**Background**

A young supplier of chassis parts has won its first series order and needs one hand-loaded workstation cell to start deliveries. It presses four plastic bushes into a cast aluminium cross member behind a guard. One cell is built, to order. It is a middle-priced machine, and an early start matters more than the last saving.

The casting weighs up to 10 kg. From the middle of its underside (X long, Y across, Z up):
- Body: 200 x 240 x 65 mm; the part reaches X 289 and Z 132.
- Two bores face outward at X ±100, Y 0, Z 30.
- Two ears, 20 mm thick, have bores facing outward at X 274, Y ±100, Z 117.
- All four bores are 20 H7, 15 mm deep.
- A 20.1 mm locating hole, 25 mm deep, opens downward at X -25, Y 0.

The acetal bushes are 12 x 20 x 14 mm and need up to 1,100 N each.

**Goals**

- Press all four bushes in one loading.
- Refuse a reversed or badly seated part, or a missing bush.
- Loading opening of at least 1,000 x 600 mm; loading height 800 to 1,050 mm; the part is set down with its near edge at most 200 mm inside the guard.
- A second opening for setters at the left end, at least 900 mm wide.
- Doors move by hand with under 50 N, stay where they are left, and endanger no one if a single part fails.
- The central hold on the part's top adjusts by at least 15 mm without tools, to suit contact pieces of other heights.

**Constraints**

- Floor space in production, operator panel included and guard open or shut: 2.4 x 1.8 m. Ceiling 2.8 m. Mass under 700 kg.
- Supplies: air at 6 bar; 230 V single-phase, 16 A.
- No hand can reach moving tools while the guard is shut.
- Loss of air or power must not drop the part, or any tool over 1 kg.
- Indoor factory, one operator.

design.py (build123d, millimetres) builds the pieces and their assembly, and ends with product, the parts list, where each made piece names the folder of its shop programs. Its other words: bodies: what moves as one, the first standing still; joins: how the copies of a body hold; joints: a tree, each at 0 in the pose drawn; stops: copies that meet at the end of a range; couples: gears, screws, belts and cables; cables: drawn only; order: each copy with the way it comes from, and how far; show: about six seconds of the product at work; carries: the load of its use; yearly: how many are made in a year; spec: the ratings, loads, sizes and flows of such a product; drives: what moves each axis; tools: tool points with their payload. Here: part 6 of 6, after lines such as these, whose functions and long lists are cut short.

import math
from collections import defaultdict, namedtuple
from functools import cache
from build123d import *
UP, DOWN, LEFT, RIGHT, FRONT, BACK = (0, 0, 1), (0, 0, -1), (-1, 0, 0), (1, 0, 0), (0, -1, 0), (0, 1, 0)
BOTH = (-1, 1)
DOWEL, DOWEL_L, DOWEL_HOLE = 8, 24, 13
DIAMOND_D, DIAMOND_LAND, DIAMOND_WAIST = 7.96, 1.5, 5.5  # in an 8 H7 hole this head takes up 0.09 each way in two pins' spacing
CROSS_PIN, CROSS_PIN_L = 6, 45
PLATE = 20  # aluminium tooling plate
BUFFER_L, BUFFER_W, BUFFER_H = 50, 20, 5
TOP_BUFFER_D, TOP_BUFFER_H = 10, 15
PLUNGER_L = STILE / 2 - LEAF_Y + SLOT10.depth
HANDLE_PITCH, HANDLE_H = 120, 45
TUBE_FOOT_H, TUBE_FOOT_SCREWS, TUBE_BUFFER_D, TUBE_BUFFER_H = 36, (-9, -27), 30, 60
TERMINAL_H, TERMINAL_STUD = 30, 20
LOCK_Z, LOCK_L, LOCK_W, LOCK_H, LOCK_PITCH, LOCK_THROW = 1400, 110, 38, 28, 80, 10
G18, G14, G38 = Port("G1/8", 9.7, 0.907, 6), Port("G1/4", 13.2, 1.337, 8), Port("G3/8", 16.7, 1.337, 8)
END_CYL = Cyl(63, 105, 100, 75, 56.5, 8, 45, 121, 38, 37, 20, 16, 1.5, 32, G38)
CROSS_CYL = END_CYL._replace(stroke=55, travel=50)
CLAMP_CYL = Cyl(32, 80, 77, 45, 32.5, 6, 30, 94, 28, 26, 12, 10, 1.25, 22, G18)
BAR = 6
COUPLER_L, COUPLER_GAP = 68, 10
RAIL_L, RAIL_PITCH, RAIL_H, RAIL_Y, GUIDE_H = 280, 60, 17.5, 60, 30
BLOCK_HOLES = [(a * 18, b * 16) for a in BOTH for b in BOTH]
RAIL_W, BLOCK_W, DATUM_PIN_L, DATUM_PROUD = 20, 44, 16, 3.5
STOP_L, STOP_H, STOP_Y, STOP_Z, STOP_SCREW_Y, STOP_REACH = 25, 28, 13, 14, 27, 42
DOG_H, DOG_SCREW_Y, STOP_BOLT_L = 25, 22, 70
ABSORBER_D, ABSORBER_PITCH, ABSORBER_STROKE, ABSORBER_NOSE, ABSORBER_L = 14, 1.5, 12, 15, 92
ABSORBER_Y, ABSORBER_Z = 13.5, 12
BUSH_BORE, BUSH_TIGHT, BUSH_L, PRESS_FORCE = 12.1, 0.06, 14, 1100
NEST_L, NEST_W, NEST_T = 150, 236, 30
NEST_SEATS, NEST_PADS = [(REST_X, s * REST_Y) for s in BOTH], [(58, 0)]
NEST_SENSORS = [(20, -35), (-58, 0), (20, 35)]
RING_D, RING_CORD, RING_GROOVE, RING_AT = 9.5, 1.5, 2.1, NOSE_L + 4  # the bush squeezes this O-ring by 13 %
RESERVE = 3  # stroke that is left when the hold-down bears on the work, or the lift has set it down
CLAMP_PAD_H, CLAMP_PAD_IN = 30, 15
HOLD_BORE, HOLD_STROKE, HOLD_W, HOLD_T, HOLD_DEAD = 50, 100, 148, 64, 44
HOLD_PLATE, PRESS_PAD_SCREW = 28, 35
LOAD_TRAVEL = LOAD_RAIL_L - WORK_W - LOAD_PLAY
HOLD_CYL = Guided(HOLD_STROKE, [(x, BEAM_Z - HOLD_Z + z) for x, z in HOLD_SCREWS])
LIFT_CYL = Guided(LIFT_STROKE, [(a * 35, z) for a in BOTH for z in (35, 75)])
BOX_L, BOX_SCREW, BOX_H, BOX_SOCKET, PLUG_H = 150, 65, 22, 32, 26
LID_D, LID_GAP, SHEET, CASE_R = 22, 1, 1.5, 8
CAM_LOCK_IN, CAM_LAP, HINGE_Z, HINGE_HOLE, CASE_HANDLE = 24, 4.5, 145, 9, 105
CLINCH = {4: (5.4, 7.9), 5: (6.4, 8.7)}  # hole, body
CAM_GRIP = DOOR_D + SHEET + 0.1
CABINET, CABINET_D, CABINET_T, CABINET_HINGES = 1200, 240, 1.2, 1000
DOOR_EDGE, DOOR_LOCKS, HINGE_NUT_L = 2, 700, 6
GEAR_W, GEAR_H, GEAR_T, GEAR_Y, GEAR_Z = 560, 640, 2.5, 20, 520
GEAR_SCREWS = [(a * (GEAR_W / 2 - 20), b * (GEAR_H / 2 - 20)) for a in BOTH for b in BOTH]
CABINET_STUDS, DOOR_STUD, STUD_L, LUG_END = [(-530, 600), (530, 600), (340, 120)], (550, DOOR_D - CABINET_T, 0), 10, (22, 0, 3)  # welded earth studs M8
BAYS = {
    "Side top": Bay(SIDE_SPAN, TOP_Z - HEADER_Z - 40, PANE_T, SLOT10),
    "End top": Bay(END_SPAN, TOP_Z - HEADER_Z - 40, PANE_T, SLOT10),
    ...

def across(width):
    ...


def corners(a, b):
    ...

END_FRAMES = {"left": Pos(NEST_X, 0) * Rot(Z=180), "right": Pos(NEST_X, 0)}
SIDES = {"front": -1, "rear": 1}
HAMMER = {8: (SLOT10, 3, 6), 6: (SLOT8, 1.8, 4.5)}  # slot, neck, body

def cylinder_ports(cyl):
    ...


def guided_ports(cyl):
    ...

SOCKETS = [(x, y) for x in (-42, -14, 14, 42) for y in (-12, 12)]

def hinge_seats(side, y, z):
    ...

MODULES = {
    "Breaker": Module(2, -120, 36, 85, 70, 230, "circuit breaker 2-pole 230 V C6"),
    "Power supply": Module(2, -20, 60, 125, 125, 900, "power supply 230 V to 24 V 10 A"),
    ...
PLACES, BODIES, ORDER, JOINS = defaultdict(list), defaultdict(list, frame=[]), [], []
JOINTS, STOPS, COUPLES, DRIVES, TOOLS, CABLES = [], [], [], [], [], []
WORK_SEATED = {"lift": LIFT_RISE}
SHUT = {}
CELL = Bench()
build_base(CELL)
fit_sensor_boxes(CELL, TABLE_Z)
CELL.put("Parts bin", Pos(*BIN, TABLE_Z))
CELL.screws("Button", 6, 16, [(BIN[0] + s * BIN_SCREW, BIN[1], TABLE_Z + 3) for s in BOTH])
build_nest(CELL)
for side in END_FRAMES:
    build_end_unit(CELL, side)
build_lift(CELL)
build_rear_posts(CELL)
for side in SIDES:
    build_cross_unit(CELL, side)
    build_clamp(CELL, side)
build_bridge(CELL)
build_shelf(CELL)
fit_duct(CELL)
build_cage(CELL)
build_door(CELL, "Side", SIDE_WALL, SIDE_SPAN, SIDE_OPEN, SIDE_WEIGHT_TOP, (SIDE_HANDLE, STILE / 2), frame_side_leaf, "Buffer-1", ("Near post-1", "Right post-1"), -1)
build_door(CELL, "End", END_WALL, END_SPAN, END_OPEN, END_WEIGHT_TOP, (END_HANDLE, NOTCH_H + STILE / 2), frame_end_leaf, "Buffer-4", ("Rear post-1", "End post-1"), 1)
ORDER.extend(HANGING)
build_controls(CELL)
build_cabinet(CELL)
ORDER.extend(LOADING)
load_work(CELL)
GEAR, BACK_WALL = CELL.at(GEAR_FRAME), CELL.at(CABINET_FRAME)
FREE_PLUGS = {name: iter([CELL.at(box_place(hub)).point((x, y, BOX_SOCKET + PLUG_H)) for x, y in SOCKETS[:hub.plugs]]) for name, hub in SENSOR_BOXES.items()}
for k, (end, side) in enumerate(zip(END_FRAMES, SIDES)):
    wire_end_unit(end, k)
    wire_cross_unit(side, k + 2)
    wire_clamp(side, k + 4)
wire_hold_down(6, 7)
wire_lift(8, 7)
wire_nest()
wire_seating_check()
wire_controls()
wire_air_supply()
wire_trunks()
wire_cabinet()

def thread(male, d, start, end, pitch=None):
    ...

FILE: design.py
def axial(male, d, start, end, pitch=None, at=((0, 0),)):
    return [thread(male, d, (x, y, start), (x, y, end), pitch) for x, y in at]


def bought(name, finish, grams, material="aluminium 6063-T6", threads=None, **more):
    return {"bought": name, "finish": finish, "material": material, "grams": grams, **({"threads": threads} if threads else {}), **more}


def hinge_threads(side, y, z):
    return [thread(False, 4, p, (p[0] - HINGE_NUT_L * side, *p[1:])) for p in hinge_seats(side, y, z)]


def throttle(port):
    return bought(f"exhaust throttle {port.name}, push-in {port.tube} mm", "nickel", round(2.5 * port.d), "brass C360", axial(True, port.d, 0, -8, port.pitch))


def cylinder_pieces(kind, cyl, barrel_grams, rod_grams):
    name, half = f"pneumatic cylinder ISO 15552 {cyl.bore} x {cyl.stroke}, double-acting, cushioned, {BAR} bar", cyl.side / 2
    holes = [thread(False, cyl.screw, (0, y, z), (18, y, z)) for y, z in corners(cyl.square / 2, cyl.square / 2)]
    holes += axial(False, cyl.port.d, -half, 10 - half, cyl.port.pitch, [(x, 0) for x in cylinder_ports(cyl)])
    return {f"{kind} cylinder": bought(name, BRIGHT, barrel_grams, threads=holes),
            f"{kind} piston rod": bought(name, "stainless steel", rod_grams, "stainless steel 420", [thread(True, cyl.thread, (-cyl.reach, 0, 0), (-cyl.reach - cyl.stud, 0, 0), cyl.fine)]),
            f"{kind} throttle": throttle(cyl.port)}


def guided_pieces(kind, cyl, body_grams, ram_grams):
    name = f"guided pneumatic cylinder {HOLD_BORE} x {cyl.stroke} with rod lock, {BAR} bar"
    return {f"{kind} cylinder": bought(name, BRIGHT, body_grams, threads=[thread(False, G14.d, (x, -HOLD_T / 2, z), (x, 10 - HOLD_T / 2, z), G14.pitch) for x, z in guided_ports(cyl)]),
            f"{kind} ram": bought(name, "stainless steel", ram_grams, "stainless steel 420", axial(False, 8, -HOLD_PLATE, -12, at=[(s * PRESS_PAD_SCREW, 0) for s in BOTH]))}


STANDARDS = {"Cap": "ISO4762", "Button": "ISO7380", "Countersunk": "ISO10642", "Set": "ISO4026"}
PROFILE, ALUMINIUM, STEEL, ACETAL = "aluminium 6063-T6", "aluminium 6061-T6", "mild steel S235", "acetal (POM)"
BRIGHT, BLACK, WHITE = "anodised aluminium", "black anodised", "#f0f0f2 paint"
FILM, TINTED_FILM = "#ddd0d0 plastic", "#b3a488 plastic"
GUIDE = "profile rail guide size 20 with two ball blocks"
JACK = "worm gearbox screw jack 2.5 kN, 4 to 1, lead screw Tr18 x 4, self-locking"
CATCH = "slack-rope catch for lifting doors to 25 kg, with swage sleeve for 3 mm rope"
PANEL = "touch panel 6 inch with six keys, 24 V 9 W"
GUARD_LOCK = "solenoid guard lock 24 V 6 W, 8 mm bolt, coded, two channels"
HINGE, CAM_LOCK = "enclosure hinge 44 x 32", "quarter-turn cam lock with detents, tool-operated"
ENCLOSURE = "sheet steel enclosure IP54, two doors and centre post"
CONTROL_BOX = "sheet steel operator enclosure IP54, 300 x 380 x 153, cut-outs to order"
ISOLATOR = "main switch-disconnector 2-pole 230 V 20 A"
OPERATOR_THREAD, RING_THREAD = axial(True, 22, -2, -17, 1), axial(False, 22, 0, -18, 1)
SLIDES = {**dict.fromkeys(END_FRAMES, END_CYL), **dict.fromkeys(SIDES, CROSS_CYL)}
SLIDE_FORCE = max(drive["peak"] for drive in DRIVES)
CLAMPED = {"front clamp": CLAMP_CYL.travel, "rear clamp": CLAMP_CYL.travel, "hold down": HOLD_STROKE - RESERVE}

product = {
    "name": "Guarded assembly cell",
    "yearly": 1,  # built to order for one customer
    "pieces": {
        "Leg": {"folder": "leg", "material": PROFILE, "finish": BRIGHT},
        "Lower rail": {"folder": "lower_rail", "material": PROFILE, "finish": BRIGHT},
        "Upper rail": {"folder": "upper_rail", "material": PROFILE, "finish": BRIGHT},
        "Cross rail": {"folder": "cross_rail", "material": PROFILE, "finish": BRIGHT},
        "Base strut": {"folder": "base_strut", "material": PROFILE, "finish": BRIGHT},
        "Bearer": {"folder": "bearer", "material": PROFILE, "finish": BRIGHT},
        "Near post": {"folder": "near_post", "material": PROFILE, "finish": BRIGHT},
        "Right post": {"folder": "right_post", "material": PROFILE, "finish": BRIGHT},
        "End post": {"folder": "end_post", "material": PROFILE, "finish": BRIGHT},
        "Rear post": {"folder": "rear_post", "material": PROFILE, "finish": BRIGHT},
        "Far post": {"folder": "far_post", "material": PROFILE, "finish": BRIGHT},
        "Side rail": {"folder": "side_rail", "material": PROFILE, "finish": BRIGHT},
        "Sill rail": {"folder": "sill_rail", "material": PROFILE, "finish": BRIGHT},
        "Sill strut": {"folder": "sill_strut", "material": PROFILE, "finish": BRIGHT},
        "End rail": {"folder": "end_rail", "material": PROFILE, "finish": BRIGHT},
        "Far rail": {"folder": "far_rail", "material": PROFILE, "finish": BRIGHT},
        "Far strut": {"folder": "far_strut", "material": PROFILE, "finish": BRIGHT},
        "Corner strut": {"folder": "corner_strut", "material": PROFILE, "finish": BRIGHT},
        "End sill rail": {"folder": "end_sill_rail", "material": PROFILE, "finish": BRIGHT},
        "End sill post": {"folder": "end_sill_post", "material": PROFILE, "finish": BRIGHT},
        "Side stile": {"folder": "side_stile", "material": PROFILE, "finish": BRIGHT},
        "End stile": {"folder": "end_stile", "material": PROFILE, "finish": BRIGHT},
        "Side leaf rail": {"folder": "side_leaf_rail", "material": PROFILE, "finish": BRIGHT},
        "Mullion": {"folder": "mullion", "material": PROFILE, "finish": BRIGHT},
        "End leaf rail": {"folder": "end_leaf_rail", "material": PROFILE, "finish": BRIGHT},
        "Notch rail": {"folder": "notch_rail", "material": PROFILE, "finish": BRIGHT},
        "Notch post": {"folder": "notch_post", "material": PROFILE, "finish": BRIGHT},
        "Notch foot": {"folder": "notch_foot", "material": PROFILE, "finish": BRIGHT},
        "Side top pane": {"folder": "side_top_pane", "material": "PC", "finish": TINTED_FILM},
        "End top pane": {"folder": "end_top_pane", "material": "PC", "finish": TINTED_FILM},
        "Rear top pane": {"folder": "rear_top_pane", "material": "PC", "finish": TINTED_FILM},
        "Far top pane": {"folder": "far_top_pane", "material": "PC", "finish": TINTED_FILM},
        "Far window pane": {"folder": "far_window_pane", "material": "PC", "finish": "clear"},
        "Far narrow pane": {"folder": "far_narrow_pane", "material": "PC", "finish": "clear"},
        "Far sill pane": {"folder": "far_sill_pane", "material": "PC", "finish": TINTED_FILM},
        "Side sill pane": {"folder": "side_sill_pane", "material": "PC", "finish": "clear"},
        "End sill pane": {"folder": "end_sill_pane", "material": "PC", "finish": TINTED_FILM},
        "Side leaf pane": {"folder": "side_leaf_pane", "material": "PC", "finish": FILM},
        "End leaf pane": {"folder": "end_leaf_pane", "material": "PC", "finish": FILM},
        "Notch pane": {"folder": "notch_pane", "material": "PC", "finish": FILM},
        "Notch screen": {"folder": "notch_screen", "material": "PC", "finish": "clear"},
        "Shelf screen": {"folder": "shelf_screen", "material": "PC", "finish": "black plastic"},
        "Cover strip": {"folder": "cover_strip", "material": ALUMINIUM, "finish": BRIGHT},
        "Sill infill": {"folder": "sill_infill", "material": ALUMINIUM, "finish": BRIGHT},
        "Clamp pad": {"folder": "clamp_pad", "material": ALUMINIUM, "finish": BRIGHT, "threads": axial(False, CLAMP_CYL.thread, CLAMP_PAD_H, CLAMP_PAD_H - CLAMP_PAD_IN - 3, CLAMP_CYL.fine)},
        "Pulley fork": {"folder": "pulley_fork", "material": ALUMINIUM, "finish": BRIGHT},
        "Nest stand": {"folder": "nest_stand", "material": ALUMINIUM, "finish": BRIGHT},
        "Nest plate": {"folder": "nest_plate", "material": ALUMINIUM, "finish": BRIGHT, "threads": axial(False, 12, NEST_T, 0, 1, NEST_SENSORS) + axial(False, 5, NEST_T, NEST_T - 12, at=NEST_PADS)},
        "Sensor post": {"folder": "sensor_post", "material": ALUMINIUM, "finish": BRIGHT},
        "Sensor spacer": {"folder": "sensor_spacer", "material": ALUMINIUM, "finish": BRIGHT},
        "Lift plate": {"folder": "lift_plate", "material": ALUMINIUM, "finish": BRIGHT},
        "Loading rail": {"folder": "loading_rail", "material": ALUMINIUM, "finish": BRIGHT},
        "Rail stop": {"folder": "rail_stop", "material": ALUMINIUM, "finish": BRIGHT},
        "Tube foot": {"folder": "tube_foot", "material": ALUMINIUM, "finish": BRIGHT},
        "Cheek": {"folder": "cheek", "material": ALUMINIUM, "finish": BRIGHT},
        "Cross deck": {"folder": "cross_deck", "material": ALUMINIUM, "finish": BRIGHT},
        "Cylinder hanger": {"folder": "cylinder_hanger", "material": ALUMINIUM, "finish": BRIGHT},
        "Cross carriage": {"folder": "cross_carriage", "material": ALUMINIUM, "finish": BRIGHT},
        "Clamp leg": {"folder": "clamp_leg", "material": ALUMINIUM, "finish": BRIGHT},
        "Clamp flange": {"folder": "clamp_flange", "material": ALUMINIUM, "finish": BRIGHT},
        "Lead shield": {"folder": "lead_shield", "material": ALUMINIUM, "finish": BRIGHT},
        "Tie plate": {"folder": "tie_plate", "material": ALUMINIUM, "finish": BRIGHT},
        "Handwheel": {"folder": "handwheel", "material": ALUMINIUM, "finish": BRIGHT},
        "Shelf": {"folder": "shelf", "material": ALUMINIUM, "finish": BRIGHT},
        "Bush tray": {"folder": "bush_tray", "material": ALUMINIUM, "finish": BRIGHT},
        "Short spacer": {"folder": "short_spacer", "material": ALUMINIUM, "finish": BRIGHT},
        "Long spacer": {"folder": "long_spacer", "material": ALUMINIUM, "finish": BRIGHT},
        "Stand plate": {"folder": "stand_plate", "material": ALUMINIUM, "finish": BLACK},
        "Bed": {"folder": "bed", "material": ALUMINIUM, "finish": BLACK},
        "End carriage": {"folder": "end_carriage", "material": ALUMINIUM, "finish": BLACK},
        "Tool block": {"folder": "tool_block", "material": ALUMINIUM, "finish": BLACK},
        "Cylinder wall": {"folder": "cylinder_wall", "material": ALUMINIUM, "finish": BLACK},
        "Portal block": {"folder": "portal_block", "material": ALUMINIUM, "finish": BLACK},
        "Platform": {"folder": "platform", "material": ALUMINIUM, "finish": BLACK},
        "Dark cheek": {"folder": "cheek", "material": ALUMINIUM, "finish": BLACK},
        "Drive lug": {"folder": "drive_lug", "material": ALUMINIUM, "finish": BLACK},
        "C frame": {"folder": "c_frame", "material": ALUMINIUM, "finish": BLACK},
        "Nose holder": {"folder": "nose_holder", "material": ALUMINIUM, "finish": BLACK},
        "Anvil": {"folder": "anvil", "material": ALUMINIUM, "finish": BLACK},
        "Lift stand": {"folder": "lift_stand", "material": ALUMINIUM, "finish": BLACK},
        "Cable post": {"folder": "cable_post", "material": ALUMINIUM, "finish": BLACK},
        "Clamp deck": {"folder": "clamp_deck", "material": ALUMINIUM, "finish": BLACK},
        "Gooseneck": {"folder": "gooseneck", "material": ALUMINIUM, "finish": BLACK},
        "Column": {"folder": "column", "material": ALUMINIUM, "finish": BLACK},
        "Beam": {"folder": "beam", "material": ALUMINIUM, "finish": BLACK},
        "Shelf leg": {"folder": "shelf_leg", "material": ALUMINIUM, "finish": BLACK},
        "Air bar": {"folder": "air_bar", "material": ALUMINIUM, "finish": BLACK},
        "Stop block": {"folder": "stop_block", "material": ALUMINIUM, "finish": BLACK, "threads": [
            thread(False, d, (-STOP_L / 2, y, z), (STOP_L / 2, y, z), pitch) for d, pitch, y, z in ((10, 1.5, -STOP_Y, STOP_Z), (ABSORBER_D, ABSORBER_PITCH, ABSORBER_Y, ABSORBER_Z))]},
        "Table": {"folder": "table", "material": ALUMINIUM, "finish": "aluminium"},
        "Foot plate": {"folder": "foot_plate", "material": STEEL, "finish": "blackened steel"},
        "Dog": {"folder": "dog", "material": "steel C45", "finish": "blackened steel", "threads": [thread(False, 10, *((x, 0, STOP_Z - GUIDE_H) for x in across(PLATE)))]},
        "Nose": {"folder": "nose", "material": "tool steel O1", "finish": "steel"},
        "Locating pin": {"folder": "locating_pin", "material": "tool steel O1", "finish": "steel"},
        "Anvil button": {"folder": "anvil_button", "material": "tool steel O1", "finish": "steel"},
        "Air seat": {"folder": "air_seat", "material": "stainless steel 303", "finish": "stainless steel"},
        "Side weight": {"folder": "side_weight", "material": STEEL, "finish": "zinc steel"},
        "End weight": {"folder": "end_weight", "material": STEEL, "finish": "zinc steel"},
        "Tube holder": {"folder": "tube_holder", "material": ALUMINIUM, "finish": BRIGHT},
        "Guide tube": {"folder": "guide_tube", "material": "acrylic", "finish": "clear"},
        "Shaft sleeve": {"folder": "shaft_sleeve", "material": "free-cutting steel 11SMnPb30", "finish": "blackened steel"},
        "Line shaft": {"folder": "line_shaft", "material": "steel C45", "finish": "blackened steel"},
        "Arm socket": {"folder": "arm_socket", "material": ALUMINIUM, "finish": WHITE},
        "Gear plate": {"folder": "gear_plate", "material": "galvanised steel DX51D", "finish": "zinc steel"},
        "Slider": {"folder": "slider", "material": ACETAL, "finish": "white plastic"},
        "Floating slider": {"folder": "floating_slider", "material": ACETAL, "finish": "white plastic"},
        "Wear strip": {"folder": "wear_strip", "material": ACETAL, "finish": "black plastic"},
        "Pulley": {"folder": "pulley", "material": ACETAL, "finish": "white plastic"},
        "Contact pad": {"folder": "contact_pad", "material": ACETAL, "finish": "white plastic"},
        "Beam shoe": {"folder": "beam_shoe", "material": ACETAL, "finish": "white plastic"},
        "Press pad": {"folder": "press_pad", "material": ACETAL, "finish": "white plastic"},
        "Case floor": {"folder": "case_floor", "material": STEEL, "finish": WHITE},
        "Arm flange": {"folder": "arm_flange", "material": STEEL, "finish": WHITE},
        "Arm stub": {"folder": "arm_stub", "material": STEEL, "finish": WHITE},
        "Arm boom": {"folder": "arm_boom", "material": STEEL, "finish": WHITE},
        "Arm elbow": {"folder": "arm_elbow", "material": STEEL, "finish": WHITE},
        "Arm mast": {"folder": "arm_mast", "material": STEEL, "finish": WHITE},
        **{name: {"bought": f"{STANDARDS[name.split()[0]]} {name.split()[-1]}"} for name in PLACES if " screw M" in name},
        "Foot nut": {"bought": "ISO4035 M16"},
        "Stop bolt": {"bought": f"ISO4017 M10x{STOP_BOLT_L}"},
        "Washer": {"bought": "ISO7089 M8"},
        "Stop nut M10": {"bought": "ISO4035 M10"},
        "Rod nut M10": {"bought": "ISO4035 M10x1.25"},
        "Fine nut M12": {"bought": "ISO4035 M12x1"},
        "Rod nut M16": {"bought": "ISO4035 M16x1.5"},
        "Dowel": {"bought": f"ISO2338 {DOWEL}x{DOWEL_L}"},
        "Fork pin": {"bought": "ISO2338 10x20"},
        "Datum pin": {"bought": f"ISO2338 {DOWEL}x{DATUM_PIN_L}"},
        "Cross pin": {"bought": f"ISO2338 {CROSS_PIN}x{CROSS_PIN_L}"},
        "Nose ring": {"bought": f"ORING {RING_D}x{RING_CORD}"},
        "Terminal nut": {"bought": "ISO4035 M8"},
        "Bearing inner ring": {"bought": "BEARING 608"},
        "Bearing outer ring": {"bought": "BEARING 608"},
        **{f"Clinch nut M{d}": {"bought": f"CLINCH M{d}"} for d in CLINCH},
        "Earth nut": {"bought": "ISO4035 M8"},
        "Buffer": bought(f"self-adhesive rubber pad {BUFFER_L} x {BUFFER_W} x {BUFFER_H}", "light grey rubber", 6, "rubber NR"),
        "Top buffer": bought(f"conical rubber buffer {TOP_BUFFER_D} x {TOP_BUFFER_H}", "black rubber", 2, "rubber NR"),
        "Tube buffer": bought(f"cellular polyurethane buffer {TUBE_BUFFER_D} x {TUBE_BUFFER_H}", "light grey rubber", 19, "foam"),
        "Diamond pin": bought(f"diamond locating pin, hardened and ground, shank {DOWEL} s6, head {DIAMOND_D}, {DOWEL_L} long", "steel", 7, "bearing steel 100Cr6"),
        "Heavy washer": bought("heavy washer DIN 6340 8.4 x 23 x 4", "zinc steel", 11, "steel C45"),
        "Contact washer": bought("serrated earthing washer M8 x 22, for anodised faces", "zinc steel", 4, "spring steel"),
        "Cable tie": bought("cable tie 4 mm", "black plastic", 0.3, "PA6", flexible=True),
        "Central screw": bought("central screw M12 for slot 10 profile", "zinc steel", 32, "bolt steel 23MnB4", axial(True, 12, -5, -28)),
        **{f"Hammer nut M{d}": bought(f"hammer nut M{d} for slot {slot.gap:.0f}", "zinc steel", d - 3, STEEL, axial(False, d, neck, -body)) for d, (slot, neck, body) in HAMMER.items()},
        **{f"{name} gasket": bought(f"glazing strip for slot {bay.slot.gap:.0f}, {2 * (bay.width + bay.height):.0f} mm off the roll", "light grey rubber", round((bay.width + bay.height) / 14), "TPE") for name, bay in BAYS.items()},
        "Gusset": bought("die-cast profile gusset, 80 series", "aluminium", 270, "aluminium A380"),
        "Small gusset": bought("die-cast profile gusset, 40 series", "aluminium", 60, "aluminium A380"),
        "Levelling foot": bought("levelling foot M16, plate 100", "zinc steel", 620, STEEL, axial(True, 16, 32, 110)),
        "Handle": bought("bow handle, 120 centres", "black plastic", 60, "PA6-GF30"),
        "Case handle": bought("round bow handle, 120 centres, M6 inserts", "dark grey plastic", 60, "PA6-GF30", axial(False, 6, 0, 14, at=[(x, 0) for x in across(HANDLE_PITCH)])),

        "Rope terminal": bought("swage stud M8 for 3 mm wire rope", "stainless steel", 18, "stainless steel 316", axial(True, 8, 0, -TERMINAL_STUD)),
        "Spring plunger": bought("spring plunger M5 with acetal pin, 15 N", "stainless steel", 1.5, "stainless steel 303", axial(True, 5, 0, 1 - PLUNGER_L)),
        "Rope catch": bought(CATCH, "aluminium", 55, "aluminium A380"),
        "Catch pawl": bought(CATCH, "blackened steel", 3, "tool steel O1"),
        "Circlip": bought("internal circlip DIN 472 22 x 1", "blackened steel", 1, "spring steel", flexible=True),
        "Guard lock": bought(GUARD_LOCK, "grey plastic", 280, "PA6-GF30"),
        "Lock bolt": bought(GUARD_LOCK, "stainless steel", 12, "stainless steel 420"),
        "Lock strike": bought("coded strike plate", "zinc steel", 210, STEEL),
        "Grommet": bought("push-in grommet 40", "black rubber", 8, "rubber EPDM"),
        "Arm grommet": bought("push-in grommet 24", "black rubber", 2, "rubber EPDM"),
        "Screen grommet": bought("push-in grommet 24, short", "black rubber", 2, "rubber EPDM"),
        "Slot grommet": bought("oblong push-in grommet 180 x 40", "black rubber", 25, "rubber EPDM"),
        "Cable duct": bought("flanged cable tray 170 x 55", "zinc steel", 2900, "galvanised steel DX51D"),
        "Parts bin": bought("parts bin 200 x 115", "#c09a45 plastic", 250, "PP"),
        **cylinder_pieces("End", END_CYL, 1700, 690),
        **cylinder_pieces("Cross", CROSS_CYL, 1510, 570),
        **cylinder_pieces("Clamp", CLAMP_CYL, 500, 185),
        "Stroke switch": bought("magnetic cylinder switch 24 V PNP, clips in the groove, M12 plug", "black plastic", 2, "PA6"),
        "Push fitting": bought("push-in fitting M5 for 4 mm tube, with sealing ring", "nickel", 4, "brass C360", axial(True, 5, 0, -5)),
        "Rod coupler": bought("floating rod coupler M16x1.5", "zinc steel", 380, "steel C45", axial(True, 16, 0, -19, 1.5) + axial(False, 16, COUPLER_L, COUPLER_L - 26, 1.5)),
        "Shock absorber": bought(f"hydraulic shock absorber M{ABSORBER_D}x{ABSORBER_PITCH}, {ABSORBER_STROKE} mm stroke, 31 J", "blackened steel", 75, "steel C45", axial(True, ABSORBER_D, -ABSORBER_NOSE, -ABSORBER_L, ABSORBER_PITCH)),
        "Absorber nut": bought(f"lock nut M{ABSORBER_D}x{ABSORBER_PITCH}", "blackened steel", 8, STEEL, axial(False, ABSORBER_D, 0, 6, ABSORBER_PITCH)),
        "Guide rail": bought(GUIDE, "steel", 620, "bearing steel 100Cr6"),
        "Guide block": bought(GUIDE, "steel", 300, "bearing steel 100Cr6", axial(False, 5, GUIDE_H, GUIDE_H - 7, at=BLOCK_HOLES)),
        **guided_pieces("Guided", HOLD_CYL, 2600, 1900),
        **guided_pieces("Lift", LIFT_CYL, 1750, 1780),
        "Guided throttle": throttle(G14),
        "Quick exhaust": bought("quick-exhaust valve G1/4, push-in 8 mm", "nickel", 45, "brass C360", axial(True, G14.d, 0, -8, G14.pitch)),
        "Jack housing": bought(JACK, "aluminium", 700, "aluminium A356"),
        "Jack worm": bought(JACK, "steel", 180, "steel C45"),
        "Jack spindle": bought(JACK, "steel", 300, "steel C45"),
        "Part sensor": bought("inductive sensor M12x1, factor 1, range 4 mm on all metals, 24 V PNP", "nickel", 30, "brass C360", axial(True, 12, -3, -52, 1)),
        "Bush sensor": bought("laser proximity sensor 24 V PNP, range 300 mm", "#2060b0 plastic", 25, "ABS"),
        "Seating switch": bought("air-flow seating switch with ball and 24 V sensor", BRIGHT, 520, threads=axial(False, 6, 0, 12, at=[(s * 15, 0) for s in BOTH])),
        "Gauge regulator": bought("miniature regulator 1 bar, stud M10", BRIGHT, 110, threads=axial(True, 10, 0, -15)),
        "Sensor box": bought("sensor distribution box 24 V, 8 x M12", "#a8a590 plastic", 200, "PBT-GF30", axial(False, 12, BOX_SOCKET, BOX_SOCKET - 9, 1, SOCKETS)),
        "Sensor plug": bought("keyed M12 plug, 4 poles, 24 V 4 A", "black plastic", 12, "PA6", axial(True, 12, 0, -7, 1)),
        "Feed through": bought("M12 panel coupling, 4 poles, 24 V 4 A", "nickel", 25, "brass C360", axial(True, 12, 0, -PLATE, 1)),
        "Cable gland": bought("cable gland M20x1.5 with cord grip", "grey plastic", 10, "PA6", axial(True, 20, 0, -10, 1.5)),
        "Multiple gland": bought("cable gland M40x1.5 with a cord grip for six cables", "grey plastic", 40, "PA6", axial(True, 40, 0, -10, 1.5)),
        **{f"Gland nut M{d}": bought(f"gland lock nut M{d}x1.5", "grey plastic", d / 12, "PA6", axial(False, d, 0, 6, 1.5)) for d in (20, 40)},
        "Main switch knob": bought(ISOLATOR, "red plastic", 25, "PA6", OPERATOR_THREAD),
        "Main switch": bought(ISOLATOR, "dark grey plastic", 70, "PA6", RING_THREAD),
        "Toothed washer": bought("toothed lock washer DIN 6798 M8", "zinc steel", 1, "spring steel"),
        "Earth lug": bought("crimped ring terminal M8", "tin", 4, "copper"),
        "Mains plug": bought("mains plug IEC 60309, 230 V 16 A, with earth", "blue plastic", 130, "PA6"),
        "Valve manifold": bought("valve manifold, eight 5/2 valves and a twin 3/2, 24 V 1 W, check valves in the clamps' supply, silencer, multipole plug", "aluminium", 2300),
        "Air service unit": bought("air service unit G3/8: filter-regulator, soft-start dump valve 24 V, pressure switch", "brass", 950),
        "Shut off valve": bought("lockable shut-off valve, push-in 8 mm", "#b01850 plastic", 160),
        "Touch panel": bought(PANEL, "#a9adb5 plastic", 950, "PC-ABS"),
        "Panel keypad": bought(PANEL, "#d5e2ea plastic", 20, "PC"),
        "Panel screen": bought(PANEL, "#d8d0b0 plastic", 20, "glass"),
        "Panel clamp frame": bought(PANEL, "black plastic", 60, "PC-ABS"),
        **{f"{colour} button": bought(f"push button 22 mm, {colour.lower()}", f"{colour.lower()} plastic", 15, "PA6", OPERATOR_THREAD) for colour in ("Red", "Green", "Yellow", "Blue")},
        "Red lamp": bought("pilot light lens 22 mm, red", "#e8806a plastic", 12, "PC", OPERATOR_THREAD),
        "Green lamp": bought("pilot light lens 22 mm, green", "#86b09c plastic", 12, "PC", OPERATOR_THREAD),
        "Selector": bought("selector knob 22 mm", "dark grey plastic", 18, "PA6", OPERATOR_THREAD),
        "Blanking plug": bought("blanking plug 22 mm", "white plastic", 8, "PA6", OPERATOR_THREAD),
        "Stop button": bought("emergency stop button 22 mm, latching", "#f04830 plastic", 35, "PA6", OPERATOR_THREAD),
        "Stop collar": bought("emergency stop legend disc", "yellow plastic", 4, "ABS"),
        "Legend plate": bought("legend plate for 22 mm operator", "white plastic", 2, "ABS"),
        "Contact block": bought("contact and lamp block 24 V 2 A with fixing ring", "dark grey plastic", 30, "PA6", RING_THREAD),
        "Cam lock": bought(CAM_LOCK, "light grey plastic", 12, "PA6-GF30", OPERATOR_THREAD),
        "Lock spindle": bought(CAM_LOCK, "zinc steel", 15, "zinc", axial(False, 4, -CAM_GRIP - 2.8, 7.2 - CAM_GRIP)),
        "Lock cam": bought("cam for a 7 mm square spindle", "zinc steel", 10, STEEL),
        "Lock nut": bought("panel nut M22x1", "zinc steel", 12, STEEL, axial(False, 22, 0, 6, 1)),
        "Fixed leaf": bought(HINGE, WHITE, 14, "zinc"),
        "Moving leaf": bought(HINGE, WHITE, 11, "zinc"),
        "Control case": bought(CONTROL_BOX, WHITE, 3700, "steel DC01"),
        "Control lid": bought(CONTROL_BOX, WHITE, 1270, "steel DC01"),
        "Lid seal": bought("foamed-in-place seal 8 x 6 for the lid", "black rubber", 16, "foam"),
        "Door seal": bought("foamed-in-place seal 8 x 6 for a cabinet door", "black rubber", 42, "foam"),
        "Blind gland": bought("blanked cable gland M20x1.5", "nickel", 40, "brass C360", axial(True, 20, 0, -10, 1.5)),
        "Cabinet": bought(ENCLOSURE, "#b9bcb8 paint", 25500, "steel DC01", [thread(False, 8, (x, GEAR_Y, GEAR_Z + z), (x, GEAR_Y - 16, GEAR_Z + z)) for x, z in GEAR_SCREWS]
                          + [t for s in BOTH for t in hinge_threads(s, CABINET_D - HINGE_HOLE, CABINET / 2)]
                          + [thread(True, 8, (x, CABINET_T, z), (x, CABINET_T + STUD_L, z)) for x, z in CABINET_STUDS]),
        "Cabinet door": bought(ENCLOSURE, "#b9bcb8 paint", 7400, "steel DC01", hinge_threads(1, LID_GAP + HINGE_HOLE, 0) + [thread(True, 8, DOOR_STUD, (DOOR_STUD[0], DOOR_STUD[1] - STUD_L, 0))]),
        "DIN rail": bought("mounting rail EN 60715 35 x 7.5", "zinc steel", 180, STEEL),
        **{name: bought(module.rating, "yellow plastic" if name == "Safety relay" else "grey plastic", module.grams, "PC-ABS V0") for name, module in MODULES.items()},
        "Workpiece": bought("customer's cast cross member", "aluminium", 9500, "aluminium A356", prop=True),
        "Bush": bought("customer's acetal bush 12 x 20 x 14, 0.04 to 0.08 tight in its seat", "white plastic", 4, ACETAL, prop=True),
    },
    "bodies": BODIES,
    "joins": JOINS,
    "joints": sorted(JOINTS, key=lambda j: j["on"] != "frame"),
    "stops": STOPS,
    "couples": COUPLES,
    "drives": DRIVES,
    "tools": TOOLS,
    # Mains 230 V 6 A: plug, cord through the gland, terminal strip, main switch, breaker C6, power supply. Earth goes from the strip to the supply, gear plate, base, table, cage and cabinet, and on to both its doors.
    # 24 V 10 A from the power supply, through 4 A fuses: controller 0.5 A, touch panel 0.4 A, lamps 0.1 A, sensors 0.6 A, safety relay 0.2 A; each guard lock's solenoid 0.25 A, by a controller output and the lock's cable.
    # Switched 24 V 6 A from the safety relay: ten valve coils 0.5 A, dump valve 0.2 A. The stop button or an unlocked door drops it, which vents every cylinder and sets both rod locks; only the blue reset button brings it back.
    # Air 6 bar: blue hose, shut-off valve, service unit, 12 mm hose, manifold. The end slides run first and the cross slides after them: 520 Nl/min at most, which loses 0.1 bar behind the regulator.
    # Valves 1 to 9: left and right slide, front and rear slide, front and rear clamp, hold-down, both rod locks, lift; each coil is a controller output, by the multipole cable.
    # Controller inputs, each by its lead, M12 plug, sensor box and trunk. Left box: 2 stroke switches, 3 part sensors, a bush sensor. Right box: 6 stroke switches, 2 bush sensors.
    #   Front box: 4 stroke switches, a seating switch. Rear box: 2 stroke switches, a bush sensor. Shelf box: 2 stroke switches, a seating switch, the pressure switch. Each lock's cable: door shut, door locked. 30 of 32 in all.
    # Input module: four selectors and three buttons, each by its own core of the buttons' cable (14 x 0.25 mm2), and the safety relay's status. Each lamp is a controller output, by the same cable.
    # Safety relay: the stop button, both guard locks and the dump valve, each by a cable of its own; the reset button by a pair in the buttons' cable. Touch panel and the loom of buttons and lamps: one cable each through the arm.
    # Sensor leads, trunks and the loom carry supply, return and signals in one sheath; each is one line here
    "cables": CABLES,
    "order": ORDER,
    "show": [
        {"move": {"workpiece": LOAD_TRAVEL}, "seconds": 0.6},
        {"move": {"workpiece": 0}, "seconds": 0.7},
        {"move": SHUT, "seconds": 1.2},
        {"move": {"side lock": LOCK_THROW, "end lock": LOCK_THROW}, "seconds": 0.2},
        {"move": WORK_SEATED, "seconds": 0.5},
        {"move": CLAMPED, "seconds": 0.8},
        {"move": {f"{side} slide": END_CYL.travel for side in END_FRAMES}, "seconds": 0.6},
        {"move": {f"{side} slide": CROSS_CYL.travel for side in SIDES}, "seconds": 0.4},
        {"move": {**{f"{side} slide": 0 for side in SLIDES}, **{f"{side} bush": cyl.travel for side, cyl in SLIDES.items()}}, "seconds": 0.8},
        {"move": dict.fromkeys(CLAMPED, 0), "seconds": 0.8},
        {"move": {"side lock": 0, "end lock": 0}, "seconds": 0.2},
        {"move": dict.fromkeys(SHUT, 0), "seconds": 1.2},
    ],
    "carries": [{"on": ["Nest plate-1"], "newtons": 100 + sum(d["peak"] for d in DRIVES if d["joint"] in CLAMPED)}],  # a 10 kg workpiece, the hold-down and both clamps
    "spec": {
        "grams": 560000, "volts": 230, "watts": 300,
        "work": [{"drive": d["joint"], "by": "fluid", "out": d["joint"], "travel": cyl.travel, "newtons": PRESS_FORCE, "rated": d["rated"]} for side, cyl in SLIDES.items() for d in DRIVES if d["joint"] == f"{side} slide"],
        "loads": [{"on": "Locating pin-1", "newtons": SLIDE_FORCE, "way": RIGHT}, {"on": "Anvil button-1", "newtons": SLIDE_FORCE, "way": BACK}],  # one slide that arrives alone
    },
}
